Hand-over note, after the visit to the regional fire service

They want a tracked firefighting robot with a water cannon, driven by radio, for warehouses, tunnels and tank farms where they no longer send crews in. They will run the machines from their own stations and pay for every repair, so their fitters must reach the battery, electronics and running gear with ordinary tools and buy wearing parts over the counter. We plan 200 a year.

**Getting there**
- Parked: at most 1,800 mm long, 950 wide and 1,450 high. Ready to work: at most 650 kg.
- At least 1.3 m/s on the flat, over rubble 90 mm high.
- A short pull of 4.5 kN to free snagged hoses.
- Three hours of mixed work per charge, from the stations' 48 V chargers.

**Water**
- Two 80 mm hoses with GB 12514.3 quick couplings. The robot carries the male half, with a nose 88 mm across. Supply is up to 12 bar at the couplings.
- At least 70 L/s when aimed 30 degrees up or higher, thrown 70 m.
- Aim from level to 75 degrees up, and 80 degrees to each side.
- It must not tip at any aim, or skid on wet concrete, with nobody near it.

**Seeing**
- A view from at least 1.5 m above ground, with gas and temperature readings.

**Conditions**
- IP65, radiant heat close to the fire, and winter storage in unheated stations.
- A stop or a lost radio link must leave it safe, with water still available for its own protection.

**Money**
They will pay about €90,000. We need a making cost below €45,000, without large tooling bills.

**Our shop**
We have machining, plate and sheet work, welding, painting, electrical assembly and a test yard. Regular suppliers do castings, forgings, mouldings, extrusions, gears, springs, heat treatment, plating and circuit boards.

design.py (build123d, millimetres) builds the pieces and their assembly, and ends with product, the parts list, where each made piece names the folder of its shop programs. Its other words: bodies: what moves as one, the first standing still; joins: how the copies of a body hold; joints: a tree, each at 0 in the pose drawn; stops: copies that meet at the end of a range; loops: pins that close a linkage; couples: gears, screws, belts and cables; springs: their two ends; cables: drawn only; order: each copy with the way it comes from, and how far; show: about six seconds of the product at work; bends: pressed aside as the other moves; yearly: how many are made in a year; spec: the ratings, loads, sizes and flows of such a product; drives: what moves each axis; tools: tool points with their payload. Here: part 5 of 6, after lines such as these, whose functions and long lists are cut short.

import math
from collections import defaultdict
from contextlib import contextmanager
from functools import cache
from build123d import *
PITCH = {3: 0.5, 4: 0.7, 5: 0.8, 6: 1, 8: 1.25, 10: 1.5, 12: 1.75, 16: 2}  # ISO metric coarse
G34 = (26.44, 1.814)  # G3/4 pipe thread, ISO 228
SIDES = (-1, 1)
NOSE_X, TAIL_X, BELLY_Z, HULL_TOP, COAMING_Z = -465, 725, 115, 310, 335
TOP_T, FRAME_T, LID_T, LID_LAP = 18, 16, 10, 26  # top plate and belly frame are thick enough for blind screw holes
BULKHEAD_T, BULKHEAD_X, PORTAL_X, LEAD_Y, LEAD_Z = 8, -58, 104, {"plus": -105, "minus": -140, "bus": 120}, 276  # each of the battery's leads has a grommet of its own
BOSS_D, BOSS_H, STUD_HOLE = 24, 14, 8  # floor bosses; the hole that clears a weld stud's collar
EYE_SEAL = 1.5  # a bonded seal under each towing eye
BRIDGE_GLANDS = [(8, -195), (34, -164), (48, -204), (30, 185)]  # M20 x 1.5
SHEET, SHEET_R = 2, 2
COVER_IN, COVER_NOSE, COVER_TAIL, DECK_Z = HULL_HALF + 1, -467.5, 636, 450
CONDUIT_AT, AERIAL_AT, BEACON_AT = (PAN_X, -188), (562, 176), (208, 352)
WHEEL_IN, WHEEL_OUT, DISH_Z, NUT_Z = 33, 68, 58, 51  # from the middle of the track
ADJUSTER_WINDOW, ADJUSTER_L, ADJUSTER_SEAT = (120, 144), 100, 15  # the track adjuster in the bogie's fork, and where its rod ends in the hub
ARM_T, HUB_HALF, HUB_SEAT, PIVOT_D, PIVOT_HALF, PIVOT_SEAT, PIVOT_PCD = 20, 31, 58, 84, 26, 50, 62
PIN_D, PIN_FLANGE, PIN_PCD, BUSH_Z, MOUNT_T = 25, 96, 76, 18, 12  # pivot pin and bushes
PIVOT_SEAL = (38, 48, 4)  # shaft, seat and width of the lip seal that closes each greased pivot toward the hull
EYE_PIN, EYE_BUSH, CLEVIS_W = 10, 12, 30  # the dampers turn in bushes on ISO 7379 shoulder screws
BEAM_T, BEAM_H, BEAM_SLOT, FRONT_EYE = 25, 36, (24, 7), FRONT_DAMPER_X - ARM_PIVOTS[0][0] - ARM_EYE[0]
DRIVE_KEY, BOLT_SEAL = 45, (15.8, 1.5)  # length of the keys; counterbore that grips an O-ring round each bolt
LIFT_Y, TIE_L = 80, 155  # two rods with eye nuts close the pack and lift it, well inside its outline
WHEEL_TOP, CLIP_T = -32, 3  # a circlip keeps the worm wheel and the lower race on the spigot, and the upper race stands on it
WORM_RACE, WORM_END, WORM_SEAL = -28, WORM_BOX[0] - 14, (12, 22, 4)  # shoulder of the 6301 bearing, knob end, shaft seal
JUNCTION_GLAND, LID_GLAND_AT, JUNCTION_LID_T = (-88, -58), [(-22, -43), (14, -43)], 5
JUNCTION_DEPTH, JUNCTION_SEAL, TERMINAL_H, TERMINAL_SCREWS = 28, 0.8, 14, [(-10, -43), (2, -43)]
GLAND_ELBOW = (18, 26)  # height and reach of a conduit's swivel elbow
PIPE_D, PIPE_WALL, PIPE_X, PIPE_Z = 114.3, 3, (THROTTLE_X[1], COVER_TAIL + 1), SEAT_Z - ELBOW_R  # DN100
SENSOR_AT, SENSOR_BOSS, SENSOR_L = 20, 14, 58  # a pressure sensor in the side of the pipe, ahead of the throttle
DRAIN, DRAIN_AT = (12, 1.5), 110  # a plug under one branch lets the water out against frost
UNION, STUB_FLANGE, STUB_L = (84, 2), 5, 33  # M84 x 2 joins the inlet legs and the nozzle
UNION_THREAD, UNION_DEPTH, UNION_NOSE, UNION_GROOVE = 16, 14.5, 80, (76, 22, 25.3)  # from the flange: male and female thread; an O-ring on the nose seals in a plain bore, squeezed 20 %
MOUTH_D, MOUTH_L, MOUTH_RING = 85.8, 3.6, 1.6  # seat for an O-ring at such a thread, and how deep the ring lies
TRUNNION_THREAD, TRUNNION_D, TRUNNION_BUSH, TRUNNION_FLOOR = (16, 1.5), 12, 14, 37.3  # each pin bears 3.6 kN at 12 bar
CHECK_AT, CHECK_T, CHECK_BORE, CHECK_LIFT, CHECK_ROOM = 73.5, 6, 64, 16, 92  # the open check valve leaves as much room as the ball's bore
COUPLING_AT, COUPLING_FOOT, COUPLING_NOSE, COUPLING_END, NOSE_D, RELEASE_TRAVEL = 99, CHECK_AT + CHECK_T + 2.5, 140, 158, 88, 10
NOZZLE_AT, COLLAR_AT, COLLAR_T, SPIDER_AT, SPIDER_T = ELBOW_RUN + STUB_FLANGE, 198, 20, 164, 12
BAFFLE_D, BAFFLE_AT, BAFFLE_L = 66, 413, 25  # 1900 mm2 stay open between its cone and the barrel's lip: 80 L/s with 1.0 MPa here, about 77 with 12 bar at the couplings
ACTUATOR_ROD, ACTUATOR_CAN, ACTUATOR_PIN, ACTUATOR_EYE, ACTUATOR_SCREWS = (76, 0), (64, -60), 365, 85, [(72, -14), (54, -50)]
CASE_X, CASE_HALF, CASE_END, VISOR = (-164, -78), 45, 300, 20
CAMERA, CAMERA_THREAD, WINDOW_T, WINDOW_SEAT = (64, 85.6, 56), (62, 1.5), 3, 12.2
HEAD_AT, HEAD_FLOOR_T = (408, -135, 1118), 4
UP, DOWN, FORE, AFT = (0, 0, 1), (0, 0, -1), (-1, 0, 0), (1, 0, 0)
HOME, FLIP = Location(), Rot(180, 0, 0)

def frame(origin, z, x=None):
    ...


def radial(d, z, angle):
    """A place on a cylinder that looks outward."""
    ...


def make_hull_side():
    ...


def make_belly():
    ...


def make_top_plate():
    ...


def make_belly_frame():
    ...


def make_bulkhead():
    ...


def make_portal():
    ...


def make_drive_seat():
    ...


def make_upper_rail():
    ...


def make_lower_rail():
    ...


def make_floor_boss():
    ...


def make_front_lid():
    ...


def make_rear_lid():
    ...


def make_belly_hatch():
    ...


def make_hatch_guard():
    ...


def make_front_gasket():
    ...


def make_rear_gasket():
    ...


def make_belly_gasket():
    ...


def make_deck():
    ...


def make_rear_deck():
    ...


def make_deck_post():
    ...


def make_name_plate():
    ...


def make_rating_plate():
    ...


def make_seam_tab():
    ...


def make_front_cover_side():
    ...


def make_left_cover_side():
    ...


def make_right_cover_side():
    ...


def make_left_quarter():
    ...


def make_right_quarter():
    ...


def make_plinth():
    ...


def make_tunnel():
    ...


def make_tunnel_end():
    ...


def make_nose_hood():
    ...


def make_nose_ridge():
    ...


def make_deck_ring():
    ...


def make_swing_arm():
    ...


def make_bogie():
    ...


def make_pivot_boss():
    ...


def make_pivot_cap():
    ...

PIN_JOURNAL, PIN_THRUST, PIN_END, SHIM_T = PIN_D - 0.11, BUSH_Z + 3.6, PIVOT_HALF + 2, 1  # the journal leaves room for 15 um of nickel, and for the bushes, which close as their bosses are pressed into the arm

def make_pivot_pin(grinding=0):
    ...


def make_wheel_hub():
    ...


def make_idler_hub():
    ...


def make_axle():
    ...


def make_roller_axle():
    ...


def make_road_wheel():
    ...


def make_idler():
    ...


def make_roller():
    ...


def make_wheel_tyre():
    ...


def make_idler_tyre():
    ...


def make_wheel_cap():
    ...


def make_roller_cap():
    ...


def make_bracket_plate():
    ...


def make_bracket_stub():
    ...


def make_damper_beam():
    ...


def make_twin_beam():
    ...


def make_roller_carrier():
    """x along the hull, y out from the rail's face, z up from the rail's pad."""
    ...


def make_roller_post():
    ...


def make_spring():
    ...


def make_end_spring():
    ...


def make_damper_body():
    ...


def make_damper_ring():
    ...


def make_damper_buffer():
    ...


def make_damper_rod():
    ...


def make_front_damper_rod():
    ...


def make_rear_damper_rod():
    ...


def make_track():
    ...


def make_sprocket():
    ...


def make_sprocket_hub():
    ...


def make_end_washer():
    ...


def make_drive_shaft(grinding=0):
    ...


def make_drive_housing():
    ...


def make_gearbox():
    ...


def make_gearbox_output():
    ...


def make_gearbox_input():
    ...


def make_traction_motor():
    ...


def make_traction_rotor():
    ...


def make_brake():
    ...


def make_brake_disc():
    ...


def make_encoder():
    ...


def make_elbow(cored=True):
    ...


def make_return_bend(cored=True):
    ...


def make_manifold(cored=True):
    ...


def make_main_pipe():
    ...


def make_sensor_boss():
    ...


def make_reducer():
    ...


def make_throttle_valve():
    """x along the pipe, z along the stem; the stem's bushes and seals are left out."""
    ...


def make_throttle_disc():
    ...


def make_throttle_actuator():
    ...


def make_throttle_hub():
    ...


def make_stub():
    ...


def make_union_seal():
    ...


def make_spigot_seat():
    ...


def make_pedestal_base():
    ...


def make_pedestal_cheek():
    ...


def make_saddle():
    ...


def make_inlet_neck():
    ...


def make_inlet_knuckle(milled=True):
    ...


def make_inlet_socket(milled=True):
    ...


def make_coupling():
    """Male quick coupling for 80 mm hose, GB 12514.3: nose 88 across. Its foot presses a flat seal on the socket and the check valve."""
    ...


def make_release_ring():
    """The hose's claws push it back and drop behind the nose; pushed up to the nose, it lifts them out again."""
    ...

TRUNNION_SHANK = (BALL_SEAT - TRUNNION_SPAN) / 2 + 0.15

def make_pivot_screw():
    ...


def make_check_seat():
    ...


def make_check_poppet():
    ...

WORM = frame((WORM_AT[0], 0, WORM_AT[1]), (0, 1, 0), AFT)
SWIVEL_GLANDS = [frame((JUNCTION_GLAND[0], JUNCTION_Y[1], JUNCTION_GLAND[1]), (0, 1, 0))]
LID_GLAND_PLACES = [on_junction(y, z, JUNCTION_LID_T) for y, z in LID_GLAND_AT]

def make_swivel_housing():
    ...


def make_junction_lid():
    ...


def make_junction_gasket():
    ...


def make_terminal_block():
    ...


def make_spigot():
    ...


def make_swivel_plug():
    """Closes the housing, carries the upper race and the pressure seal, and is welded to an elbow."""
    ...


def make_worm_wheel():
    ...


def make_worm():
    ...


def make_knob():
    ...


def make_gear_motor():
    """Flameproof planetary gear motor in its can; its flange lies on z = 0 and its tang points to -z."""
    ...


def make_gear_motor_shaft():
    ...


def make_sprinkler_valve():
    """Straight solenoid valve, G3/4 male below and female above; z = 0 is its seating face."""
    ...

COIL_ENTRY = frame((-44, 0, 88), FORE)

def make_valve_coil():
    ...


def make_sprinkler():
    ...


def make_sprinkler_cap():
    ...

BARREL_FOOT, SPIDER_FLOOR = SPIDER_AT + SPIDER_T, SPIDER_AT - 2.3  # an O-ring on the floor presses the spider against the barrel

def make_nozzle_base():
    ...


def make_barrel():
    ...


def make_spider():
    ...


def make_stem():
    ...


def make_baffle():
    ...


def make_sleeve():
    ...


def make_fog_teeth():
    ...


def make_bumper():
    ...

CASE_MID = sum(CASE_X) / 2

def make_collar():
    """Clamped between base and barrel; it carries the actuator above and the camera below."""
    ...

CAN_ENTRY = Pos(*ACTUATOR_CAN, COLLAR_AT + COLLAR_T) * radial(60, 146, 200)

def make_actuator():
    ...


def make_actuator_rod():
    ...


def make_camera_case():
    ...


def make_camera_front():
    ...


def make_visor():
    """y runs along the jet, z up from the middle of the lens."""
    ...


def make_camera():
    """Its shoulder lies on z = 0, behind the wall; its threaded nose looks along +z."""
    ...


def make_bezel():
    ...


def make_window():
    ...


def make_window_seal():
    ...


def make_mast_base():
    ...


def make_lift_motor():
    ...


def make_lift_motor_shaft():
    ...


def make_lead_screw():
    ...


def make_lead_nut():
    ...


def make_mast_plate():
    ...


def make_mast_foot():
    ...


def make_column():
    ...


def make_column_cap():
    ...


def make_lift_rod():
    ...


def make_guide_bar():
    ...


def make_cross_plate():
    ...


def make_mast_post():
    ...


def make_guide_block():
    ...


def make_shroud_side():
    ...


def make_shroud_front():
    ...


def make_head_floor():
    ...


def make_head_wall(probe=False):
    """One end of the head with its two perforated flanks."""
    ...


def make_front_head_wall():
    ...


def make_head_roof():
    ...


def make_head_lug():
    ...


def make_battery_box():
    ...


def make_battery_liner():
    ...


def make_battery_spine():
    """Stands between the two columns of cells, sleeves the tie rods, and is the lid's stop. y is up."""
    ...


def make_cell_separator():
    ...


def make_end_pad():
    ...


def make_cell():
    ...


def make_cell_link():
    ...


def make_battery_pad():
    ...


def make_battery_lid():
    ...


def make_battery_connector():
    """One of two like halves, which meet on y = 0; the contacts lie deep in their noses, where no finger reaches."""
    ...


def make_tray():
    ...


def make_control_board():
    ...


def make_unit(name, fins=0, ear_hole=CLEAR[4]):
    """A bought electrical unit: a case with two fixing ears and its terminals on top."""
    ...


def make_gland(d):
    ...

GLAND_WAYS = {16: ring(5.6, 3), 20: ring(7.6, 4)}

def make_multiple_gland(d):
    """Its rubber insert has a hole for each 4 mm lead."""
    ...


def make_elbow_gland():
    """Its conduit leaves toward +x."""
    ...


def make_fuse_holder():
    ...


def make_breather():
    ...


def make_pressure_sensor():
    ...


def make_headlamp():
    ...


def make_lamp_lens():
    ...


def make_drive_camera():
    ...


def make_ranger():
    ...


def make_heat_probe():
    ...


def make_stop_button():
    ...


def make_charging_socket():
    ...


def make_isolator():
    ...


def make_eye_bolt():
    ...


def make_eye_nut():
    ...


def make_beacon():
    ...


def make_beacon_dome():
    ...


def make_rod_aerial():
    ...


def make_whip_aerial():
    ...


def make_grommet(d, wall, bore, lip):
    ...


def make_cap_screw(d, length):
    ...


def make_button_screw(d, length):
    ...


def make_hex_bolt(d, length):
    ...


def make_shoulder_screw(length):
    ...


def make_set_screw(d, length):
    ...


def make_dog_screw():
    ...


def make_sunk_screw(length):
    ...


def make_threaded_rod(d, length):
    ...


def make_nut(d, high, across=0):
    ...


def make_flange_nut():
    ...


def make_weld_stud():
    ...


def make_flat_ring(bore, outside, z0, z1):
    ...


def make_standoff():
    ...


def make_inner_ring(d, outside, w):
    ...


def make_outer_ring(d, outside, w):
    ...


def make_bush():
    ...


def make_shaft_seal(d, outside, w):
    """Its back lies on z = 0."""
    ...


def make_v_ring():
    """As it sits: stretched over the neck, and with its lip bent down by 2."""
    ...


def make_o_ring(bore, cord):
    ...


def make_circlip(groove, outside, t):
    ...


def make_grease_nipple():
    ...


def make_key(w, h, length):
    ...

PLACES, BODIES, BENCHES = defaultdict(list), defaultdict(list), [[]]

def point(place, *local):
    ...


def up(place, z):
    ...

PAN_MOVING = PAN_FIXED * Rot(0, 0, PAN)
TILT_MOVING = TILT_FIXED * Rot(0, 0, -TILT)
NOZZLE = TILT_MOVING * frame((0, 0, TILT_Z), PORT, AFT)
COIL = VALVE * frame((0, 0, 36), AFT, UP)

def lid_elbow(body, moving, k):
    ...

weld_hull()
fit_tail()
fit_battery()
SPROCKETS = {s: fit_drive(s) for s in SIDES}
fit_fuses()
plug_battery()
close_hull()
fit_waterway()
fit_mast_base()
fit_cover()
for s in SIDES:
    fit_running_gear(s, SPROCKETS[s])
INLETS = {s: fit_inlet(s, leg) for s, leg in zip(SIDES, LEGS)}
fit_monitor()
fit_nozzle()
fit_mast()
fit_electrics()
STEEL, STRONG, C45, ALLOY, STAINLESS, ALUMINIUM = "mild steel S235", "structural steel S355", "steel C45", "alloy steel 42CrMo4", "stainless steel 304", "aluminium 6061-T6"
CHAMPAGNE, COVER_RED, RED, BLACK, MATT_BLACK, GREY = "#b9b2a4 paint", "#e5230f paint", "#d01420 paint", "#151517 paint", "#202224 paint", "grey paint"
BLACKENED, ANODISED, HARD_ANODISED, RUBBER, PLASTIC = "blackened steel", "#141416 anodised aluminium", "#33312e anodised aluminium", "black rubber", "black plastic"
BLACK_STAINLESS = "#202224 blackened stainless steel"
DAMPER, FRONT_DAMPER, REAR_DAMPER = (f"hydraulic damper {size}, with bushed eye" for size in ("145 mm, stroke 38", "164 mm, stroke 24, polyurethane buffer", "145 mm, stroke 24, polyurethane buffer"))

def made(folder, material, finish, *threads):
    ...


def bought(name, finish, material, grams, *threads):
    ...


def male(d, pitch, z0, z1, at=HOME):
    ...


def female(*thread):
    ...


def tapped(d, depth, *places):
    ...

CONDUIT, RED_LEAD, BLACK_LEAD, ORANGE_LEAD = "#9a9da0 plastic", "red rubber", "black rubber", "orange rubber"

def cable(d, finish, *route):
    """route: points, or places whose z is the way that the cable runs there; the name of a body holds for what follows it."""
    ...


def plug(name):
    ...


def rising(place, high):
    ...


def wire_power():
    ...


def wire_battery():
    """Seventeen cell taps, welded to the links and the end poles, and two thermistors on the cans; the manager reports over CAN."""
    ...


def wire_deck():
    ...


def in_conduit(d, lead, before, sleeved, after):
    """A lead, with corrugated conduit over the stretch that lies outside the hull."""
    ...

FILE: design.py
def wire_monitor():
    def junction(body, moving, k):
        """The mouth of one of the lid's elbows, and the lead's way from there to its terminals."""
        elbow, (high, reach) = lid_elbow(body, moving, k), GLAND_ELBOW
        return elbow * frame((reach, 0, high), AFT), [point(elbow, 3, 0, high - 2), up(elbow, 4), up(elbow, TERMINAL_H - JUNCTION_DEPTH - JUNCTION_LID_T - JUNCTION_SEAL)]

    def from_deck(d, name, gland, shift, arch, body, mouth, inside):
        """The conduit is fast in its gland and stands still in the deck's grommet. Its free arch is long enough for the far end of the pan."""
        at, foot = Pos(*CONDUIT_AT, DECK_Z) * Pos(*shift), Pos(*BRIDGE_GLANDS[gland], HULL_TOP)
        in_conduit(d, 8, [*rising(plug(name), 25), up(foot, -TOP_T - 4)], [up(foot, 24), up(at, -6), up(at, 40), *arch, body, mouth], inside)

    from_deck(20, "tilt", 0, (-13, -5), [(-22, -202, 578), (-104, -212, 592), (-196, -178, 536), (-258, -92, 520), (-250, 8, 538)], "tilt", *junction("tilt", TILT_MOVING, 1))
    from_deck(20, "sleeve", 1, (3, 13), [(22, -175, 590), (-42, -172, 656), (-136, -146, 622), (-206, -80, 556), (-216, 6, 526)], "tilt", *junction("tilt", TILT_MOVING, 0))
    from_deck(12, "pan", 2, (12, -12), [(32, -204, 586), (-30, -200, 644), (-104, -182, 616), (-116, -146, 548), (-104, -96, 518)], "pan", *junction("pan", PAN_MOVING, 0))
    mouth, inside = junction("pan", PAN_MOVING, 1)  # the sprinkler valve's lead turns with the pan, and lies round the riser
    hug = [point(PAN_MOVING, *p) for p in ((-106, -4, 22), (-58, -64, 22), (16, -84, 16), (86, -42, 14), (112, 50, 16), (98, 124, 36))]
    in_conduit(12, 4, ["pan", *inside[::-1]], [mouth, *hug, COIL * up(COIL_ENTRY, 24)], [COIL * up(COIL_ENTRY, -9)])
    for body, moving, way in (("pan", PAN_MOVING, HOME), ("tilt", TILT_MOVING, GLAND_WAYS[16][0])):
        side = moving * SWIVEL_GLANDS[0] * way
        cable(4, BLACK_LEAD, body, up(side, -26), up(side, 26), point(moving, -40, 104, -46), moving * WORM * radial(100, 80, 180), moving * WORM * radial(58, 80, 180))
    side = [[up(TILT_MOVING * SWIVEL_GLANDS[0], z) * way for z in (-26, 26)] for way in GLAND_WAYS[16][1:]]
    collar, can = NOZZLE * Pos(CASE_MID, 0, COLLAR_AT), NOZZLE * Pos(*ACTUATOR_CAN, COLLAR_AT + COLLAR_T)
    in_conduit(12, 4, ["tilt", *side[0]], [NOZZLE * frame((-112, 24, 110), (-1, -2, 3)), up(collar, -36), up(collar, -24)], [NOZZLE * Pos(CASE_MID, 0, CASE_END - SHEET - CAMERA[2])])
    cable(4, BLACK_LEAD, "tilt", *side[1], point(NOZZLE, -92, 20, 110), point(NOZZLE, -52, -56, 140), point(NOZZLE, 40, -76, 176), can * Pos(4, -14))
    cable(10, CONDUIT, "tilt", NOZZLE * up(CAN_ENTRY, 24), point(can, -74, -32, 118), point(can, -34, -48, 66), can * radial(48, 44, 280))  # from the actuator's end switches to its box


wire_power()
wire_battery()
wire_deck()
wire_monitor()


if __name__ == "__main__":
    assembly = Compound(children=[
        *[at * piece for piece in [make_belly()] for at in PLACES["Belly"]],  # Belly
        *[at * piece for piece in [make_floor_boss()] for at in PLACES["Floor boss"]],  # Floor boss
        *[at * piece for piece in [make_bulkhead()] for at in PLACES["Bulkhead"]],  # Bulkhead
        *[at * piece for piece in [make_belly_frame()] for at in PLACES["Belly frame"]],  # Belly frame
        *[at * piece for piece in [make_belly_hatch()] for at in PLACES["Belly hatch"]],  # Belly hatch
        *[at * piece for piece in [make_hatch_guard()] for at in PLACES["Hatch guard"]],  # Hatch guard
        *[at * piece for piece in [make_belly_gasket()] for at in PLACES["Belly gasket"]],  # Belly gasket
        *[at * piece for piece in [make_portal()] for at in PLACES["Portal"]],  # Portal
        *[at * piece for piece in [make_top_plate()] for at in PLACES["Top plate"]],  # Top plate
        *[at * piece for piece in [make_hull_side()] for at in PLACES["Hull side"]],  # Hull side
        *[at * piece for piece in [make_drive_seat()] for at in PLACES["Drive seat"]],  # Drive seat
        *[at * piece for piece in [make_upper_rail()] for at in PLACES["Upper rail"]],  # Upper rail
        *[at * piece for piece in [make_lower_rail()] for at in PLACES["Lower rail"]],  # Lower rail
        *[at * piece for piece in [make_front_lid()] for at in PLACES["Front lid"]],  # Front lid
        *[at * piece for piece in [make_rear_lid()] for at in PLACES["Rear lid"]],  # Rear lid
        *[at * piece for piece in [make_front_gasket()] for at in PLACES["Front gasket"]],  # Front gasket
        *[at * piece for piece in [make_rear_gasket()] for at in PLACES["Rear gasket"]],  # Rear gasket
        *[at * piece for piece in [make_deck()] for at in PLACES["Deck"]],  # Deck
        *[at * piece for piece in [make_rear_deck()] for at in PLACES["Rear deck"]],  # Rear deck
        *[at * piece for piece in [make_seam_tab()] for at in PLACES["Seam tab"]],  # Seam tab
        *[at * piece for piece in [make_deck_post()] for at in PLACES["Deck post"]],  # Deck post
        *[at * piece for piece in [make_name_plate()] for at in PLACES["Name plate"]],  # Name plate
        *[at * piece for piece in [make_rating_plate()] for at in PLACES["Rating plate"]],  # Rating plate
        *[at * piece for piece in [make_front_cover_side()] for at in PLACES["Front cover side"]],  # Front cover side
        *[at * piece for piece in [make_left_cover_side()] for at in PLACES["Left cover side"]],  # Left cover side
        *[at * piece for piece in [make_right_cover_side()] for at in PLACES["Right cover side"]],  # Right cover side
        *[at * piece for piece in [make_left_quarter()] for at in PLACES["Left quarter"]],  # Left quarter
        *[at * piece for piece in [make_right_quarter()] for at in PLACES["Right quarter"]],  # Right quarter
        *[at * piece for piece in [make_plinth()] for at in PLACES["Plinth"]],  # Plinth
        *[at * piece for piece in [make_tunnel()] for at in PLACES["Tunnel"]],  # Tunnel
        *[at * piece for piece in [make_tunnel_end()] for at in PLACES["Tunnel end"]],  # Tunnel end
        *[at * piece for piece in [make_nose_hood()] for at in PLACES["Nose hood"]],  # Nose hood
        *[at * piece for piece in [make_nose_ridge()] for at in PLACES["Nose ridge"]],  # Nose ridge
        *[at * piece for piece in [make_deck_ring()] for at in PLACES["Deck ring"]],  # Deck ring
        *[at * piece for piece in [make_swing_arm()] for at in PLACES["Swing arm"]],  # Swing arm
        *[at * piece for piece in [make_bogie()] for at in PLACES["Bogie"]],  # Bogie
        *[at * piece for piece in [make_pivot_boss()] for at in PLACES["Pivot boss"]],  # Pivot boss
        *[at * piece for piece in [make_pivot_cap()] for at in PLACES["Pivot cap"]],  # Pivot cap
        *[at * piece for piece in [make_pivot_pin()] for at in PLACES["Pivot pin"]],  # Pivot pin
        *[at * piece for piece in [make_wheel_hub()] for at in PLACES["Wheel hub"]],  # Wheel hub
        *[at * piece for piece in [make_idler_hub()] for at in PLACES["Idler hub"]],  # Idler hub
        *[at * piece for piece in [make_axle()] for at in PLACES["Axle"]],  # Axle
        *[at * piece for piece in [make_roller_axle()] for at in PLACES["Roller axle"]],  # Roller axle
        *[at * piece for piece in [make_road_wheel()] for at in PLACES["Road wheel"]],  # Road wheel
        *[at * piece for piece in [make_idler()] for at in PLACES["Idler"]],  # Idler
        *[at * piece for piece in [make_roller()] for at in PLACES["Roller"]],  # Roller
        *[at * piece for piece in [make_wheel_tyre()] for at in PLACES["Wheel tyre"]],  # Wheel tyre
        *[at * piece for piece in [make_idler_tyre()] for at in PLACES["Idler tyre"]],  # Idler tyre
        *[at * piece for piece in [make_wheel_cap()] for at in PLACES["Wheel cap"]],  # Wheel cap
        *[at * piece for piece in [make_roller_cap()] for at in PLACES["Roller cap"]],  # Roller cap
        *[at * piece for piece in [make_bracket_plate()] for at in PLACES["Bracket plate"]],  # Bracket plate
        *[at * piece for piece in [make_bracket_stub()] for at in PLACES["Bracket stub"]],  # Bracket stub
        *[at * piece for piece in [make_damper_beam()] for at in PLACES["Damper beam"]],  # Damper beam
        *[at * piece for piece in [make_twin_beam()] for at in PLACES["Twin beam"]],  # Twin beam
        *[at * piece for piece in [make_roller_carrier()] for at in PLACES["Roller carrier"]],  # Roller carrier
        *[at * piece for piece in [make_roller_post()] for at in PLACES["Roller post"]],  # Roller post
        *[at * piece for piece in [make_spring()] for at in PLACES["Spring"]],  # Spring
        *[at * piece for piece in [make_end_spring()] for at in PLACES["End spring"]],  # End spring
        *[at * piece for piece in [make_sprocket()] for at in PLACES["Sprocket"]],  # Sprocket
        *[at * piece for piece in [make_sprocket_hub()] for at in PLACES["Sprocket hub"]],  # Sprocket hub
        *[at * piece for piece in [make_end_washer()] for at in PLACES["End washer"]],  # End washer
        *[at * piece for piece in [make_drive_shaft()] for at in PLACES["Drive shaft"]],  # Drive shaft
        *[at * piece for piece in [make_drive_housing()] for at in PLACES["Drive housing"]],  # Drive housing
        *[at * piece for piece in [make_elbow()] for at in PLACES["Elbow"]],  # Elbow
        *[at * piece for piece in [make_return_bend()] for at in PLACES["Return bend"]],  # Return bend
        *[at * piece for piece in [make_manifold()] for at in PLACES["Manifold"]],  # Manifold
        *[at * piece for piece in [make_main_pipe()] for at in PLACES["Main pipe"]],  # Main pipe
        *[at * piece for piece in [make_sensor_boss()] for at in PLACES["Sensor boss"]],  # Sensor boss
        *[at * piece for piece in [make_reducer()] for at in PLACES["Reducer"]],  # Reducer
        *[at * piece for piece in [make_stub()] for at in PLACES["Stub"]],  # Stub
        *[at * piece for piece in [make_spigot_seat()] for at in PLACES["Spigot seat"]],  # Spigot seat
        *[at * piece for piece in [make_pedestal_base()] for at in PLACES["Pedestal base"]],  # Pedestal base
        *[at * piece for piece in [make_pedestal_cheek()] for at in PLACES["Pedestal cheek"]],  # Pedestal cheek
        *[at * piece for piece in [make_saddle()] for at in PLACES["Saddle"]],  # Saddle
        *[at * piece for piece in [make_union_seal()] for at in PLACES["Union seal"]],  # Union seal
        *[at * piece for piece in [make_inlet_neck()] for at in PLACES["Inlet neck"]],  # Inlet neck
        *[at * piece for piece in [make_inlet_knuckle()] for at in PLACES["Inlet knuckle"]],  # Inlet knuckle
        *[at * piece for piece in [make_inlet_socket()] for at in PLACES["Inlet socket"]],  # Inlet socket
        *[at * piece for piece in [make_coupling()] for at in PLACES["Coupling"]],  # Coupling
        *[at * piece for piece in [make_release_ring()] for at in PLACES["Release ring"]],  # Release ring
        *[at * piece for piece in [make_pivot_screw()] for at in PLACES["Pivot screw"]],  # Pivot screw
        *[at * piece for piece in [make_swivel_housing()] for at in PLACES["Swivel housing"]],  # Swivel housing
        *[at * piece for piece in [make_junction_lid()] for at in PLACES["Junction lid"]],  # Junction lid
        *[at * piece for piece in [make_junction_gasket()] for at in PLACES["Junction gasket"]],  # Junction gasket
        *[at * piece for piece in [make_spigot()] for at in PLACES["Spigot"]],  # Spigot
        *[at * piece for piece in [make_swivel_plug()] for at in PLACES["Swivel plug"]],  # Swivel plug
        *[at * piece for piece in [make_worm_wheel()] for at in PLACES["Worm wheel"]],  # Worm wheel
        *[at * piece for piece in [make_worm()] for at in PLACES["Worm"]],  # Worm
        *[at * piece for piece in [make_knob()] for at in PLACES["Knob"]],  # Knob
        *[at * piece for piece in [make_sprinkler()] for at in PLACES["Sprinkler"]],  # Sprinkler
        *[at * piece for piece in [make_sprinkler_cap()] for at in PLACES["Sprinkler cap"]],  # Sprinkler cap
        *[at * piece for piece in [make_nozzle_base()] for at in PLACES["Nozzle base"]],  # Nozzle base
        *[at * piece for piece in [make_barrel()] for at in PLACES["Barrel"]],  # Barrel
        *[at * piece for piece in [make_spider()] for at in PLACES["Spider"]],  # Spider
        *[at * piece for piece in [make_stem()] for at in PLACES["Stem"]],  # Stem
        *[at * piece for piece in [make_baffle()] for at in PLACES["Baffle"]],  # Baffle
        *[at * piece for piece in [make_sleeve()] for at in PLACES["Sleeve"]],  # Sleeve
        *[at * piece for piece in [make_fog_teeth()] for at in PLACES["Fog teeth"]],  # Fog teeth
        *[at * piece for piece in [make_bumper()] for at in PLACES["Bumper"]],  # Bumper
        *[at * piece for piece in [make_collar()] for at in PLACES["Collar"]],  # Collar
        *[at * piece for piece in [make_camera_case()] for at in PLACES["Camera case"]],  # Camera case
        *[at * piece for piece in [make_camera_front()] for at in PLACES["Camera front"]],  # Camera front
        *[at * piece for piece in [make_visor()] for at in PLACES["Visor"]],  # Visor
        *[at * piece for piece in [make_bezel()] for at in PLACES["Bezel"]],  # Bezel
        *[at * piece for piece in [make_window_seal()] for at in PLACES["Window seal"]],  # Window seal
        *[at * piece for piece in [make_mast_base()] for at in PLACES["Mast base"]],  # Mast base
        *[at * piece for piece in [make_mast_plate()] for at in PLACES["Mast plate"]],  # Mast plate

        *[at * piece for piece in [make_mast_post()] for at in PLACES["Mast post"]],  # Mast post
        *[at * piece for piece in [make_mast_foot()] for at in PLACES["Mast foot"]],  # Mast foot
        *[at * piece for piece in [make_column()] for at in PLACES["Column"]],  # Column
        *[at * piece for piece in [make_column_cap()] for at in PLACES["Column cap"]],  # Column cap
        *[at * piece for piece in [make_guide_block()] for at in PLACES["Guide block"]],  # Guide block
        *[at * piece for piece in [make_shroud_side()] for at in PLACES["Shroud side"]],  # Shroud side
        *[at * piece for piece in [make_shroud_front()] for at in PLACES["Shroud front"]],  # Shroud front
        *[at * piece for piece in [make_lift_rod()] for at in PLACES["Lift rod"]],  # Lift rod
        *[at * piece for piece in [make_guide_bar()] for at in PLACES["Guide bar"]],  # Guide bar
        *[at * piece for piece in [make_cross_plate()] for at in PLACES["Cross plate"]],  # Cross plate
        *[at * piece for piece in [make_head_floor()] for at in PLACES["Head floor"]],  # Head floor
        *[at * piece for piece in [make_head_wall()] for at in PLACES["Head wall"]],  # Head wall
        *[at * piece for piece in [make_front_head_wall()] for at in PLACES["Front head wall"]],  # Front head wall
        *[at * piece for piece in [make_head_roof()] for at in PLACES["Head roof"]],  # Head roof
        *[at * piece for piece in [make_head_lug()] for at in PLACES["Head lug"]],  # Head lug
        *[at * piece for piece in [make_battery_box()] for at in PLACES["Battery box"]],  # Battery box
        *[at * piece for piece in [make_battery_liner()] for at in PLACES["Battery liner"]],  # Battery liner
        *[at * piece for piece in [make_battery_spine()] for at in PLACES["Battery spine"]],  # Battery spine
        *[at * piece for piece in [make_cell_separator()] for at in PLACES["Cell separator"]],  # Cell separator
        *[at * piece for piece in [make_end_pad()] for at in PLACES["End pad"]],  # End pad
        *[at * piece for piece in [make_battery_pad()] for at in PLACES["Battery pad"]],  # Battery pad
        *[at * piece for piece in [make_battery_lid()] for at in PLACES["Battery lid"]],  # Battery lid
        *[at * piece for piece in [make_cell_link()] for at in PLACES["Cell link"]],  # Cell link
        *[at * piece for piece in [make_tray()] for at in PLACES["Tray"]],  # Tray
        *[at * piece for piece in [make_control_board()] for at in PLACES["Control board"]],  # Control board
        *[at * piece for piece in [make_track()] for at in PLACES["Track"]],  # Track
        *[at * piece for piece in [make_damper_body()] for at in PLACES["Damper body"]],  # Damper body
        *[at * piece for piece in [make_damper_rod()] for at in PLACES["Damper rod"]],  # Damper rod
        *[at * piece for piece in [make_damper_body()] for at in PLACES["Front damper body"]],  # Front damper body
        *[at * piece for piece in [make_front_damper_rod()] for at in PLACES["Front damper rod"]],  # Front damper rod
        *[at * piece for piece in [make_damper_buffer()] for at in PLACES["Front damper buffer"]],  # Front damper buffer
        *[at * piece for piece in [make_damper_body()] for at in PLACES["Rear damper body"]],  # Rear damper body
        *[at * piece for piece in [make_rear_damper_rod()] for at in PLACES["Rear damper rod"]],  # Rear damper rod
        *[at * piece for piece in [make_damper_buffer()] for at in PLACES["Rear damper buffer"]],  # Rear damper buffer
        *[at * piece for piece in [make_damper_ring()] for at in PLACES["Preload ring"]],  # Preload ring
        *[at * piece for piece in [make_gearbox()] for at in PLACES["Gearbox"]],  # Gearbox
        *[at * piece for piece in [make_gearbox_output()] for at in PLACES["Gearbox output"]],  # Gearbox output
        *[at * piece for piece in [make_gearbox_input()] for at in PLACES["Gearbox input"]],  # Gearbox input
        *[at * piece for piece in [make_traction_motor()] for at in PLACES["Traction motor"]],  # Traction motor
        *[at * piece for piece in [make_traction_rotor()] for at in PLACES["Traction rotor"]],  # Traction rotor
        *[at * piece for piece in [make_brake()] for at in PLACES["Brake"]],  # Brake
        *[at * piece for piece in [make_brake_disc()] for at in PLACES["Brake disc"]],  # Brake disc
        *[at * piece for piece in [make_encoder()] for at in PLACES["Encoder"]],  # Encoder
        *[at * piece for piece in [make_gear_motor()] for at in PLACES["Gear motor"]],  # Gear motor
        *[at * piece for piece in [make_gear_motor_shaft()] for at in PLACES["Gear motor shaft"]],  # Gear motor shaft
        *[at * piece for piece in [make_actuator()] for at in PLACES["Actuator"]],  # Actuator
        *[at * piece for piece in [make_actuator_rod()] for at in PLACES["Actuator rod"]],  # Actuator rod
        *[at * piece for piece in [make_lift_motor()] for at in PLACES["Lift motor"]],  # Lift motor
        *[at * piece for piece in [make_lift_motor_shaft()] for at in PLACES["Lift motor shaft"]],  # Lift motor shaft
        *[at * piece for piece in [make_lead_screw()] for at in PLACES["Lead screw"]],  # Lead screw
        *[at * piece for piece in [make_lead_nut()] for at in PLACES["Lead nut"]],  # Lead nut
        *[at * piece for piece in [make_check_seat()] for at in PLACES["Check valve seat"]],  # Check valve seat
        *[at * piece for piece in [make_check_poppet()] for at in PLACES["Check valve poppet"]],  # Check valve poppet
        *[at * piece for piece in [make_throttle_valve()] for at in PLACES["Throttle valve"]],  # Throttle valve
        *[at * piece for piece in [make_throttle_disc()] for at in PLACES["Throttle disc"]],  # Throttle disc
        *[at * piece for piece in [make_throttle_actuator()] for at in PLACES["Throttle actuator"]],  # Throttle actuator
        *[at * piece for piece in [make_throttle_hub()] for at in PLACES["Throttle hub"]],  # Throttle hub
        *[at * piece for piece in [make_sprinkler_valve()] for at in PLACES["Sprinkler valve"]],  # Sprinkler valve
        *[at * piece for piece in [make_valve_coil()] for at in PLACES["Valve coil"]],  # Valve coil
        *[at * piece for piece in [make_camera()] for at in PLACES["Camera"]],  # Camera
        *[at * piece for piece in [make_window()] for at in PLACES["Window"]],  # Window
        *[at * piece for piece in [make_camera()] for at in PLACES["Thermal camera"]],  # Thermal camera
        *[at * piece for piece in [make_window()] for at in PLACES["Infrared window"]],  # Infrared window
        *[at * piece for piece in [make_unit("Gas detector")] for at in PLACES["Gas detector"]],  # Gas detector
        *[at * piece for piece in [make_cell()] for at in PLACES["Cell"]],  # Cell
        *[at * piece for piece in [make_unit("Battery manager", 8)] for at in PLACES["Battery manager"]],  # Battery manager
        *[at * piece for piece in [make_unit("Traction controller", 7, STUD_HOLE)] for at in PLACES["Traction controller"]],  # Traction controller
        *[at * piece for piece in [make_unit("Radio", 6)] for at in PLACES["Radio"]],  # Radio
        *[at * piece for piece in [make_unit("Converter", 8)] for at in PLACES["Converter"]],  # Converter
        *[at * piece for piece in [make_unit("Contactor")] for at in PLACES["Contactor"]],  # Contactor
        *[at * piece for piece in [make_unit("Fuse")] for at in PLACES["Fuse"]],  # Fuse
        *[at * piece for piece in [make_fuse_holder()] for at in PLACES["Converter fuse"]],  # Converter fuse
        *[at * piece for piece in [make_fuse_holder()] for at in PLACES["Charge fuse"]],  # Charge fuse
        *[at * piece for piece in [make_battery_connector()] for at in PLACES["Battery connector"]],  # Battery connector
        *[at * piece for piece in [make_terminal_block()] for at in PLACES["Terminal block"]],  # Terminal block
        *[at * piece for piece in [make_isolator()] for at in PLACES["Isolator"]],  # Isolator
        *[at * piece for piece in [make_stop_button()] for at in PLACES["Stop button"]],  # Stop button
        *[at * piece for piece in [make_charging_socket()] for at in PLACES["Charging socket"]],  # Charging socket
        *[at * piece for piece in [make_headlamp()] for at in PLACES["Headlamp"]],  # Headlamp
        *[at * piece for piece in [make_lamp_lens()] for at in PLACES["Lamp lens"]],  # Lamp lens
        *[at * piece for piece in [make_beacon()] for at in PLACES["Beacon"]],  # Beacon
        *[at * piece for piece in [make_beacon_dome()] for at in PLACES["Beacon dome"]],  # Beacon dome
        *[at * piece for piece in [make_drive_camera()] for at in PLACES["Drive camera"]],  # Drive camera
        *[at * piece for piece in [make_ranger()] for at in PLACES["Ranger"]],  # Ranger
        *[at * piece for piece in [make_pressure_sensor()] for at in PLACES["Pressure sensor"]],  # Pressure sensor
        *[at * piece for piece in [make_heat_probe()] for at in PLACES["Heat probe"]],  # Heat probe
        *[at * piece for piece in [make_rod_aerial()] for at in PLACES["Rod aerial"]],  # Rod aerial
        *[at * piece for piece in [make_whip_aerial()] for at in PLACES["Whip aerial"]],  # Whip aerial
        *[at * piece for piece in [make_eye_bolt()] for at in PLACES["Towing eye"]],  # Towing eye
        *[at * piece for piece in [make_eye_nut()] for at in PLACES["Eye nut"]],  # Eye nut
        *[at * piece for piece in [make_gland(20)] for at in PLACES["Gland M20"]],  # Gland M20
        *[at * piece for piece in [make_gland(16)] for at in PLACES["Gland M16"]],  # Gland M16
        *[at * piece for piece in [make_elbow_gland()] for at in PLACES["Elbow gland"]],  # Elbow gland
        *[at * piece for piece in [make_multiple_gland(20)] for at in PLACES["Four-way gland"]],  # Four-way gland
        *[at * piece for piece in [make_multiple_gland(16)] for at in PLACES["Three-way gland"]],  # Three-way gland
        *[at * piece for piece in [make_breather()] for at in PLACES["Breather"]],  # Breather
        *[at * piece for piece in [make_grommet(58, SHEET, 52, 66)] for at in PLACES["Deck grommet"]],  # Deck grommet
        *[at * piece for piece in [make_grommet(9, HEAD_FLOOR_T, 5, 13)] for at in PLACES["Head grommet"]],  # Head grommet
        *[at * piece for piece in [make_grommet(22, BULKHEAD_T, 17, 28)] for at in PLACES["Bulkhead grommet"]],  # Bulkhead grommet
        *[at * piece for piece in [make_flat_ring(19.3, 24, 0, EYE_SEAL)] for at in PLACES["Bonded seal ring"]],  # Bonded seal ring
        *[at * piece for piece in [make_flat_ring(16.7, 19.3, -0.2, EYE_SEAL + 0.2)] for at in PLACES["Bonded seal lip"]],  # Bonded seal lip
        *[at * piece for piece in [make_set_screw(DRAIN[0], 8)] for at in PLACES["Drain plug"]],  # Drain plug
        *[at * piece for piece in [make_grease_nipple()] for at in PLACES["Grease nipple"]],  # Grease nipple
        *[at * piece for piece in [make_weld_stud()] for at in PLACES["Weld stud"]],  # Weld stud
        *[at * piece for piece in [make_flat_ring(PIN_D, 35, 0, SHIM_T)] for at in PLACES["Thrust washer"]],  # Thrust washer
        *[at * piece for piece in [make_bush()] for at in PLACES["Pivot bush"]],  # Pivot bush
        *[at * piece for piece in [make_flat_ring(EYE_PIN + 0.03, EYE_BUSH, -ARM_T / 2, ARM_T / 2)] for at in PLACES["Eye bush"]],  # Eye bush
        *[at * piece for piece in [make_flat_ring(TRUNNION_D, TRUNNION_BUSH, 0, 8)] for at in PLACES["Ball bush"]],  # Ball bush
        *[at * piece for piece in [make_shaft_seal(45, 62, 8)] for at in PLACES["Shaft seal"]],  # Shaft seal
        *[at * piece for piece in [make_shaft_seal(*PIVOT_SEAL)] for at in PLACES["Pivot seal"]],  # Pivot seal
        *[at * piece for piece in [make_shaft_seal(*WORM_SEAL)] for at in PLACES["Worm seal"]],  # Worm seal
        *[at * piece for piece in [make_v_ring()] for at in PLACES["V-ring"]],  # V-ring
        *[at * piece for piece in [make_key(12, 8, DRIVE_KEY)] for at in PLACES["Drive key"]],  # Drive key
        *[at * piece for piece in [make_key(6, 6, 25)] for at in PLACES["Wheel key"]],  # Wheel key
        *[at * piece for piece in [make_circlip(23.9, 32, 1.2)] for at in PLACES["Circlip 25"]],  # Circlip 25
        *[at * piece for piece in [make_circlip(55, 66, 2)] for at in PLACES["Circlip 58"]],  # Circlip 58
        *[at * piece for piece in [make_circlip(81.5, 96, CLIP_T)] for at in PLACES["Circlip 85"]],  # Circlip 85
        *[at * piece for piece in [make_circlip(74.1, 88.5, 3)] for at in PLACES["Bore circlip 85"]],  # Bore circlip 85
        *[at * piece for piece in [make_standoff()] for at in PLACES["Standoff"]],  # Standoff
        *[at * piece for piece in [make_threaded_rod(6, TIE_L)] for at in PLACES["Tie rod"]],  # Tie rod
        *[at * piece for piece in [make_threaded_rod(6, 25)] for at in PLACES["Flange stud"]],  # Flange stud
        *[at * piece for piece in [make_threaded_rod(10, ADJUSTER_L)] for at in PLACES["Adjuster rod"]],  # Adjuster rod
        *[at * piece for piece in [make_set_screw(4, 6)] for at in PLACES["Set screw M4x6"]],  # Set screw M4x6
        *[at * piece for piece in [make_set_screw(5, 12)] for at in PLACES["Set screw M5x12"]],  # Set screw M5x12
        *[at * piece for piece in [make_dog_screw()] for at in PLACES["Dog screw M6x10"]],  # Dog screw M6x10
        *[at * piece for piece in [make_nut(6, 5.2)] for at in PLACES["Nut M6"]],  # Nut M6
        *[at * piece for piece in [make_nut(4, 3.5, 9)] for at in PLACES["Weld nut M4"]],  # Weld nut M4
        *[at * piece for piece in [make_nut(6, 7)] for at in PLACES["Lock nut M6"]],  # Lock nut M6
        *[at * piece for piece in [make_flange_nut()] for at in PLACES["Flange nut M6"]],  # Flange nut M6
        *[at * piece for piece in [make_nut(10, 8.4)] for at in PLACES["Nut M10"]],  # Nut M10
        *[at * piece for piece in [make_nut(16, 14.8)] for at in PLACES["Nut M16"]],  # Nut M16
        *[at * piece for piece in [make_nut(16, 8)] for at in PLACES["Thin nut M16"]],  # Thin nut M16
        *[at * piece for piece in [make_nut(10, 11.4)] for at in PLACES["Lock nut M10"]],  # Lock nut M10
        *[at * piece for piece in [make_nut(16, 8)] for at in PLACES["Lock nut M16"]],  # Lock nut M16
        *[at * piece for piece in [make_nut(8, 9.2)] for at in PLACES["Lock nut M8"]],  # Lock nut M8
        *[at * piece for piece in [make_nut(18, 4)] for at in PLACES["Panel nut M18"]],  # Panel nut M18
        *[at * piece for piece in [make_nut(22, 4)] for at in PLACES["Panel nut M22"]],  # Panel nut M22
        *[at * piece for piece in [make_nut(25, 4)] for at in PLACES["Panel nut M25"]],  # Panel nut M25
        *[at * piece for piece in [make_nut(40, 5)] for at in PLACES["Panel nut M40"]],  # Panel nut M40
        *[at * piece for piece in [make_inner_ring(12, 28, 8)] for at in PLACES["Bearing 6001 inner"]],  # Bearing 6001 inner
        *[at * piece for piece in [make_outer_ring(12, 28, 8)] for at in PLACES["Bearing 6001 outer"]],  # Bearing 6001 outer
        *[at * piece for piece in [make_inner_ring(20, 42, 12)] for at in PLACES["Bearing 6004 inner"]],  # Bearing 6004 inner
        *[at * piece for piece in [make_outer_ring(20, 42, 12)] for at in PLACES["Bearing 6004 outer"]],  # Bearing 6004 outer
        *[at * piece for piece in [make_inner_ring(20, 47, 14)] for at in PLACES["Bearing 6204 inner"]],  # Bearing 6204 inner
        *[at * piece for piece in [make_outer_ring(20, 47, 14)] for at in PLACES["Bearing 6204 outer"]],  # Bearing 6204 outer
        *[at * piece for piece in [make_inner_ring(45, 85, 19)] for at in PLACES["Bearing 6209 inner"]],  # Bearing 6209 inner
        *[at * piece for piece in [make_outer_ring(45, 85, 19)] for at in PLACES["Bearing 6209 outer"]],  # Bearing 6209 outer
        *[at * piece for piece in [make_inner_ring(12, 37, 12)] for at in PLACES["Bearing 6301 inner"]],  # Bearing 6301 inner
        *[at * piece for piece in [make_outer_ring(12, 37, 12)] for at in PLACES["Bearing 6301 outer"]],  # Bearing 6301 outer
        *[at * piece for piece in [make_inner_ring(85, 110, 13)] for at in PLACES["Bearing 61817 inner"]],  # Bearing 61817 inner
        *[at * piece for piece in [make_outer_ring(85, 110, 13)] for at in PLACES["Bearing 61817 outer"]],  # Bearing 61817 outer
        *[at * piece for piece in [make_inner_ring(85, 120, 18)] for at in PLACES["Bearing 61917 inner"]],  # Bearing 61917 inner
        *[at * piece for piece in [make_outer_ring(85, 120, 18)] for at in PLACES["Bearing 61917 outer"]],  # Bearing 61917 outer
        *[at * piece for piece in [make_button_screw(4, 6)] for at in PLACES["Button screw M4x6"]],  # Button screw M4x6
        *[at * piece for piece in [make_button_screw(4, 10)] for at in PLACES["Button screw M4x10"]],  # Button screw M4x10
        *[at * piece for piece in [make_button_screw(4, 12)] for at in PLACES["Button screw M4x12"]],  # Button screw M4x12
        *[at * piece for piece in [make_button_screw(5, 12)] for at in PLACES["Button screw M5x12"]],  # Button screw M5x12
        *[at * piece for piece in [make_button_screw(5, 16)] for at in PLACES["Button screw M5x16"]],  # Button screw M5x16
        *[at * piece for piece in [make_button_screw(5, 20)] for at in PLACES["Button screw M5x20"]],  # Button screw M5x20
        *[at * piece for piece in [make_button_screw(6, 8)] for at in PLACES["Button screw M6x8"]],  # Button screw M6x8
        *[at * piece for piece in [make_button_screw(6, 12)] for at in PLACES["Button screw M6x12"]],  # Button screw M6x12
        *[at * piece for piece in [make_sunk_screw(20)] for at in PLACES["Countersunk screw M6x20"]],  # Countersunk screw M6x20
        *[at * piece for piece in [make_cap_screw(3, 6)] for at in PLACES["Cap screw M3x6"]],  # Cap screw M3x6
        *[at * piece for piece in [make_cap_screw(4, 8)] for at in PLACES["Cap screw M4x8"]],  # Cap screw M4x8
        *[at * piece for piece in [make_cap_screw(4, 10)] for at in PLACES["Cap screw M4x10"]],  # Cap screw M4x10
        *[at * piece for piece in [make_cap_screw(4, 12)] for at in PLACES["Cap screw M4x12"]],  # Cap screw M4x12
        *[at * piece for piece in [make_cap_screw(4, 20)] for at in PLACES["Cap screw M4x20"]],  # Cap screw M4x20
        *[at * piece for piece in [make_cap_screw(4, 35)] for at in PLACES["Cap screw M4x35"]],  # Cap screw M4x35
        *[at * piece for piece in [make_cap_screw(5, 20)] for at in PLACES["Cap screw M5x20"]],  # Cap screw M5x20
        *[at * piece for piece in [make_cap_screw(5, 30)] for at in PLACES["Cap screw M5x30"]],  # Cap screw M5x30
        *[at * piece for piece in [make_cap_screw(6, 16)] for at in PLACES["Cap screw M6x16"]],  # Cap screw M6x16
        *[at * piece for piece in [make_cap_screw(6, 20)] for at in PLACES["Cap screw M6x20"]],  # Cap screw M6x20
        *[at * piece for piece in [make_cap_screw(6, 35)] for at in PLACES["Cap screw M6x35"]],  # Cap screw M6x35
        *[at * piece for piece in [make_cap_screw(6, 50)] for at in PLACES["Cap screw M6x50"]],  # Cap screw M6x50
        *[at * piece for piece in [make_cap_screw(6, 60)] for at in PLACES["Cap screw M6x60"]],  # Cap screw M6x60
        *[at * piece for piece in [make_cap_screw(6, 90)] for at in PLACES["Cap screw M6x90"]],  # Cap screw M6x90
        *[at * piece for piece in [make_cap_screw(8, 20)] for at in PLACES["Cap screw M8x20"]],  # Cap screw M8x20
        *[at * piece for piece in [make_cap_screw(8, 25)] for at in PLACES["Cap screw M8x25"]],  # Cap screw M8x25
        *[at * piece for piece in [make_cap_screw(8, 30)] for at in PLACES["Cap screw M8x30"]],  # Cap screw M8x30
        *[at * piece for piece in [make_cap_screw(8, 35)] for at in PLACES["Cap screw M8x35"]],  # Cap screw M8x35
        *[at * piece for piece in [make_cap_screw(10, 25)] for at in PLACES["Cap screw M10x25"]],  # Cap screw M10x25
        *[at * piece for piece in [make_cap_screw(10, 40)] for at in PLACES["Cap screw M10x40"]],  # Cap screw M10x40
        *[at * piece for piece in [make_cap_screw(10, 50)] for at in PLACES["Cap screw M10x50"]],  # Cap screw M10x50
        *[at * piece for piece in [make_hex_bolt(12, 30)] for at in PLACES["Hex bolt M12x30"]],  # Hex bolt M12x30
        *[at * piece for piece in [make_shoulder_screw(BEAM_T)] for at in PLACES["Shoulder screw 10x25"]],  # Shoulder screw 10x25
        *[at * piece for piece in [make_shoulder_screw(CLEVIS_W)] for at in PLACES["Shoulder screw 10x30"]],  # Shoulder screw 10x30
        *[at * piece for piece in [make_o_ring(12, 2)] for at in PLACES["O-ring 12x2"]],  # O-ring 12x2
        *[at * piece for piece in [make_o_ring(32, 2.5)] for at in PLACES["O-ring 32x2.5"]],  # O-ring 32x2.5
        *[at * piece for piece in [make_o_ring(43, 2)] for at in PLACES["O-ring 43x2"]],  # O-ring 43x2
        *[at * piece for piece in [make_o_ring(44, 2)] for at in PLACES["O-ring 44x2"]],  # O-ring 44x2
        *[at * piece for piece in [make_o_ring(76, 2.5)] for at in PLACES["O-ring 76x2.5"]],  # O-ring 76x2.5
        *[at * piece for piece in [make_o_ring(76, 3)] for at in PLACES["O-ring 76x3"]],  # O-ring 76x3
        *[at * piece for piece in [make_o_ring(80, 3)] for at in PLACES["O-ring 80x3"]],  # O-ring 80x3
        *[at * piece for piece in [make_o_ring(84, 3.5)] for at in PLACES["O-ring 84x3.5"]],  # O-ring 84x3.5
        *[at * piece for piece in [make_o_ring(86, 4)] for at in PLACES["O-ring 86x4"]],  # O-ring 86x4
        *[at * piece for piece in [make_o_ring(95, 3)] for at in PLACES["O-ring 95x3"]],  # O-ring 95x3
        *[at * piece for piece in [make_o_ring(100, 3)] for at in PLACES["O-ring 100x3"]],  # O-ring 100x3
        *[at * piece for piece in [make_o_ring(118, 2.5)] for at in PLACES["O-ring 118x2.5"]],  # O-ring 118x2.5
    ])

product = {
    "name": "Tracked firefighting robot with water monitor",
    "yearly": 200,
    "pieces": {
        "Belly": made("belly", STEEL, CHAMPAGNE),
        "Floor boss": made("floor_boss", STEEL, CHAMPAGNE, female(6, PITCH[6], BOSS_H, 0)),
        "Bulkhead": made("bulkhead", STEEL, CHAMPAGNE),
        "Belly frame": made("belly_frame", STEEL, CHAMPAGNE),
        "Belly hatch": made("belly_hatch", STRONG, CHAMPAGNE),
        "Hatch guard": made("hatch_guard", STEEL, CHAMPAGNE),
        "Belly gasket": made("belly_gasket", "rubber NBR", RUBBER),
        "Portal": made("portal", STEEL, CHAMPAGNE),
        "Top plate": made("top_plate", STEEL, CHAMPAGNE),
        "Hull side": made("hull_side", STEEL, CHAMPAGNE),
        "Drive seat": made("drive_seat", STEEL, CHAMPAGNE),
        "Upper rail": made("upper_rail", STEEL, CHAMPAGNE),
        "Lower rail": made("lower_rail", STEEL, CHAMPAGNE),
        "Front lid": made("front_lid", STEEL, CHAMPAGNE),
        "Rear lid": made("rear_lid", STEEL, CHAMPAGNE),
        "Front gasket": made("front_gasket", "rubber NBR", RUBBER),
        "Rear gasket": made("rear_gasket", "rubber NBR", RUBBER),
        "Deck": made("deck", STEEL, COVER_RED),
        "Rear deck": made("rear_deck", STEEL, COVER_RED),
        "Seam tab": made("seam_tab", STEEL, COVER_RED),
        "Deck post": made("deck_post", ALUMINIUM, "aluminium"),
        "Name plate": made("name_plate", "aluminium 5052-H32", HARD_ANODISED),
        "Rating plate": made("rating_plate", STAINLESS, "stainless steel"),
        "Front cover side": made("front_cover_side", STEEL, COVER_RED),
        "Left cover side": made("left_cover_side", STEEL, COVER_RED),
        "Right cover side": made("right_cover_side", STEEL, COVER_RED),
        "Left quarter": made("left_quarter", STEEL, COVER_RED),
        "Right quarter": made("right_quarter", STEEL, COVER_RED),
        "Plinth": made("plinth", STEEL, COVER_RED),
        "Tunnel": made("tunnel", STEEL, COVER_RED),
        "Tunnel end": made("tunnel_end", STEEL, COVER_RED),
        "Nose hood": made("nose_hood", STEEL, COVER_RED),
        "Nose ridge": made("nose_ridge", STEEL, COVER_RED),
        "Deck ring": made("deck_ring", STEEL, COVER_RED),
        "Swing arm": made("swing_arm", STRONG, BLACK),
        "Bogie": made("bogie", STRONG, BLACK),
        "Pivot boss": made("pivot_boss", C45, BLACKENED),
        "Pivot cap": made("pivot_cap", ALUMINIUM, ANODISED),
        "Pivot pin": made("pivot_pin", ALLOY, "#1b1b1d nickel"),
        "Wheel hub": made("wheel_hub", C45, BLACKENED),
        "Idler hub": made("idler_hub", C45, BLACKENED),
        "Axle": made("axle", ALLOY, BLACKENED, *[male(16, 1.5, s * NUT_Z, s * (NUT_Z + 11)) for s in SIDES]),
        "Roller axle": made("roller_axle", ALLOY, BLACKENED, *[male(10, PITCH[10], s * NUT_Z, s * (NUT_Z + 11)) for s in SIDES]),
        "Road wheel": made("road_wheel", ALUMINIUM, ANODISED),
        "Idler": made("idler", ALUMINIUM, ANODISED),
        "Roller": made("roller", ALUMINIUM, ANODISED),
        "Wheel tyre": made("wheel_tyre", "rubber NR", RUBBER),
        "Idler tyre": made("idler_tyre", "rubber NR", RUBBER),
        "Wheel cap": made("wheel_cap", ALUMINIUM, ANODISED),
        "Roller cap": made("roller_cap", ALUMINIUM, ANODISED),
        "Bracket plate": made("bracket_plate", STRONG, BLACK),
        "Bracket stub": made("bracket_stub", STRONG, BLACK),
        "Damper beam": made("damper_beam", STRONG, BLACK),
        "Twin beam": made("twin_beam", STRONG, BLACK),
        "Roller carrier": made("roller_carrier", STEEL, BLACK),
        "Roller post": made("roller_post", STEEL, BLACK),
        "Spring": made("spring", "spring steel", BLACK),
        "End spring": made("end_spring", "spring steel", BLACK),
        "Sprocket": made("sprocket", "wear steel 450 HB", "#2c2c2e paint"),
        "Sprocket hub": made("sprocket_hub", C45, BLACKENED),
        "End washer": made("end_washer", C45, BLACKENED),
        "Drive shaft": made("drive_shaft", ALLOY, BLACKENED, female(12, PITCH[12], 27, 0)),
        "Drive housing": made("drive_housing", C45, BLACKENED),
        "Elbow": made("elbow", STAINLESS, RED),
        "Return bend": made("return_bend", STAINLESS, RED),
        "Manifold": made("manifold", STAINLESS, RED),
        "Main pipe": made("main_pipe", STAINLESS, RED),
        "Sensor boss": made("sensor_boss", STAINLESS, RED, female(12, 1.5, SENSOR_BOSS, -PIPE_WALL)),
        "Reducer": made("reducer", STAINLESS, RED),
        "Stub": made("stub", STAINLESS, RED, male(*UNION, STUB_FLANGE + UNION_THREAD, STUB_FLANGE + 4)),
        "Spigot seat": made("spigot_seat", STAINLESS, RED),
        "Pedestal base": made("pedestal_base", STAINLESS, RED),
        "Pedestal cheek": made("pedestal_cheek", STAINLESS, RED),
        "Saddle": made("saddle", STAINLESS, RED),
        "Union seal": made("union_seal", "rubber EPDM", RUBBER),
        "Inlet neck": made("inlet_neck", ALUMINIUM, ANODISED, female(*UNION, 0, UNION_DEPTH)),
        "Inlet knuckle": made("inlet_knuckle", ALUMINIUM, ANODISED),
        "Inlet socket": made("inlet_socket", ALUMINIUM, ANODISED, female(*UNION, COUPLING_AT, CHECK_AT + CHECK_T + 5)),
        "Coupling": made("coupling", ALUMINIUM, ANODISED, male(*UNION, COUPLING_FOOT, COUPLING_AT - 4)),
        "Release ring": made("release_ring", ALUMINIUM, ANODISED),
        "Pivot screw": made("pivot_screw", STAINLESS, "stainless steel", male(*TRUNNION_THREAD, TRUNNION_SHANK, -2.5)),
        "Swivel housing": made("swivel_housing", ALUMINIUM, RED),
        "Junction lid": made("junction_lid", "aluminium 5052-H32", RED, *[female(16, 1.5, 0, -JUNCTION_LID_T, p) for p in LID_GLAND_PLACES]),
        "Junction gasket": made("junction_gasket", "rubber NBR", RUBBER),
        "Spigot": made("spigot", STAINLESS, "stainless steel"),
        "Swivel plug": made("swivel_plug", STAINLESS, RED),
        "Worm wheel": made("worm_wheel", "phosphor bronze", "bronze"),
        "Worm": made("worm", ALLOY, "steel"),
        "Knob": made("knob", ALUMINIUM, ANODISED),
        "Sprinkler": made("sprinkler", ALUMINIUM, ANODISED, male(16, 1.5, 131, 121), male(*G34, -14, -3)),
        "Sprinkler cap": made("sprinkler_cap", ALUMINIUM, "#4a0f14 anodised aluminium", female(16, 1.5, 0, 17)),
        "Nozzle base": made("nozzle_base", ALUMINIUM, HARD_ANODISED, female(*UNION, NOZZLE_AT, NOZZLE_AT + UNION_DEPTH), female(*UNION, COLLAR_AT - MOUTH_L, BARREL_FOOT + 4)),
        "Barrel": made("barrel", ALUMINIUM, ANODISED, male(*UNION, BARREL_FOOT, COLLAR_AT - MOUTH_L)),
        "Spider": made("spider", STAINLESS, "stainless steel"),
        "Stem": made("stem", STAINLESS, "stainless steel", *tapped(10, 22, Pos(0, 0, BAFFLE_AT), Pos(0, 0, BARREL_FOOT) * FLIP)),
        "Baffle": made("baffle", STAINLESS, "stainless steel"),
        "Sleeve": made("sleeve", ALUMINIUM, ANODISED),
        "Fog teeth": made("fog_teeth", ALUMINIUM, ANODISED),
        "Bumper": made("bumper", "rubber EPDM", RUBBER),
        "Collar": made("collar", ALUMINIUM, ANODISED),

        "Camera case": made("camera_case", STEEL, MATT_BLACK),
        "Camera front": made("camera_front", STEEL, MATT_BLACK),
        "Visor": made("visor", STEEL, MATT_BLACK),
        "Bezel": made("bezel", ALUMINIUM, "aluminium", female(*CAMERA_THREAD, 0, 7)),
        "Window seal": made("window_seal", "rubber EPDM", RUBBER),
        "Mast base": made("mast_base", ALUMINIUM, ANODISED),
        "Mast plate": made("mast_plate", STEEL, MATT_BLACK),
        "Mast post": made("mast_post", STEEL, MATT_BLACK),
        "Mast foot": made("mast_foot", STEEL, MATT_BLACK),
        "Column": made("column", STEEL, MATT_BLACK),
        "Column cap": made("column_cap", "acetal (POM)", PLASTIC),
        "Guide block": made("guide_block", "acetal (POM)", PLASTIC),
        "Shroud side": made("shroud_side", STEEL, MATT_BLACK),
        "Shroud front": made("shroud_front", STEEL, MATT_BLACK),
        "Lift rod": made("lift_rod", STAINLESS, BLACK_STAINLESS),
        "Guide bar": made("guide_bar", STAINLESS, BLACK_STAINLESS),
        "Cross plate": made("cross_plate", STAINLESS, BLACK_STAINLESS),
        "Head floor": made("head_floor", STAINLESS, BLACK_STAINLESS),
        "Head wall": made("head_wall", STEEL, MATT_BLACK),
        "Front head wall": made("front_head_wall", STEEL, MATT_BLACK),
        "Head roof": made("head_roof", STEEL, MATT_BLACK),
        "Head lug": made("head_lug", STEEL, MATT_BLACK, female(5, PITCH[5], 10, 0)),
        "Battery box": made("battery_box", STEEL, BLACK),
        "Battery liner": made("battery_liner", "PP", PLASTIC),
        "Battery spine": made("battery_spine", "acetal (POM)", PLASTIC),
        "Cell separator": made("cell_separator", "PP", PLASTIC),
        "End pad": made("end_pad", "foam", RUBBER),
        "Battery pad": made("battery_pad", "foam", RUBBER),
        "Battery lid": made("battery_lid", "acetal (POM)", PLASTIC),
        "Cell link": made("cell_link", "aluminium 1050-H14", "aluminium"),
        "Tray": made("tray", "aluminium 5052-H32", "aluminium"),
        "Control board": made("control_board", "FR4", "green"),
        "Track": bought("rubber track 150 x 72, steel core bars, Kevlar cord", "#2a2a2b rubber", "rubber", 24000),
        "Damper body": bought(DAMPER, BLACKENED, "steel", 260, male(30, 1.5, -20, -60)),
        "Damper rod": bought(DAMPER, BLACKENED, "steel", 190),
        "Front damper body": bought(FRONT_DAMPER, BLACKENED, "steel", 260, male(30, 1.5, -20, -60)),
        "Front damper rod": bought(FRONT_DAMPER, BLACKENED, "steel", 200),
        "Front damper buffer": bought(FRONT_DAMPER, PLASTIC, "TPU", 10),
        "Rear damper body": bought(REAR_DAMPER, BLACKENED, "steel", 260, male(30, 1.5, -20, -60)),
        "Rear damper rod": bought(REAR_DAMPER, BLACKENED, "steel", 230),
        "Rear damper buffer": bought(REAR_DAMPER, PLASTIC, "TPU", 10),
        "Preload ring": bought("slotted round nut M30 x 1.5", BLACKENED, "steel", 55, female(30, 1.5, 0, 7)),
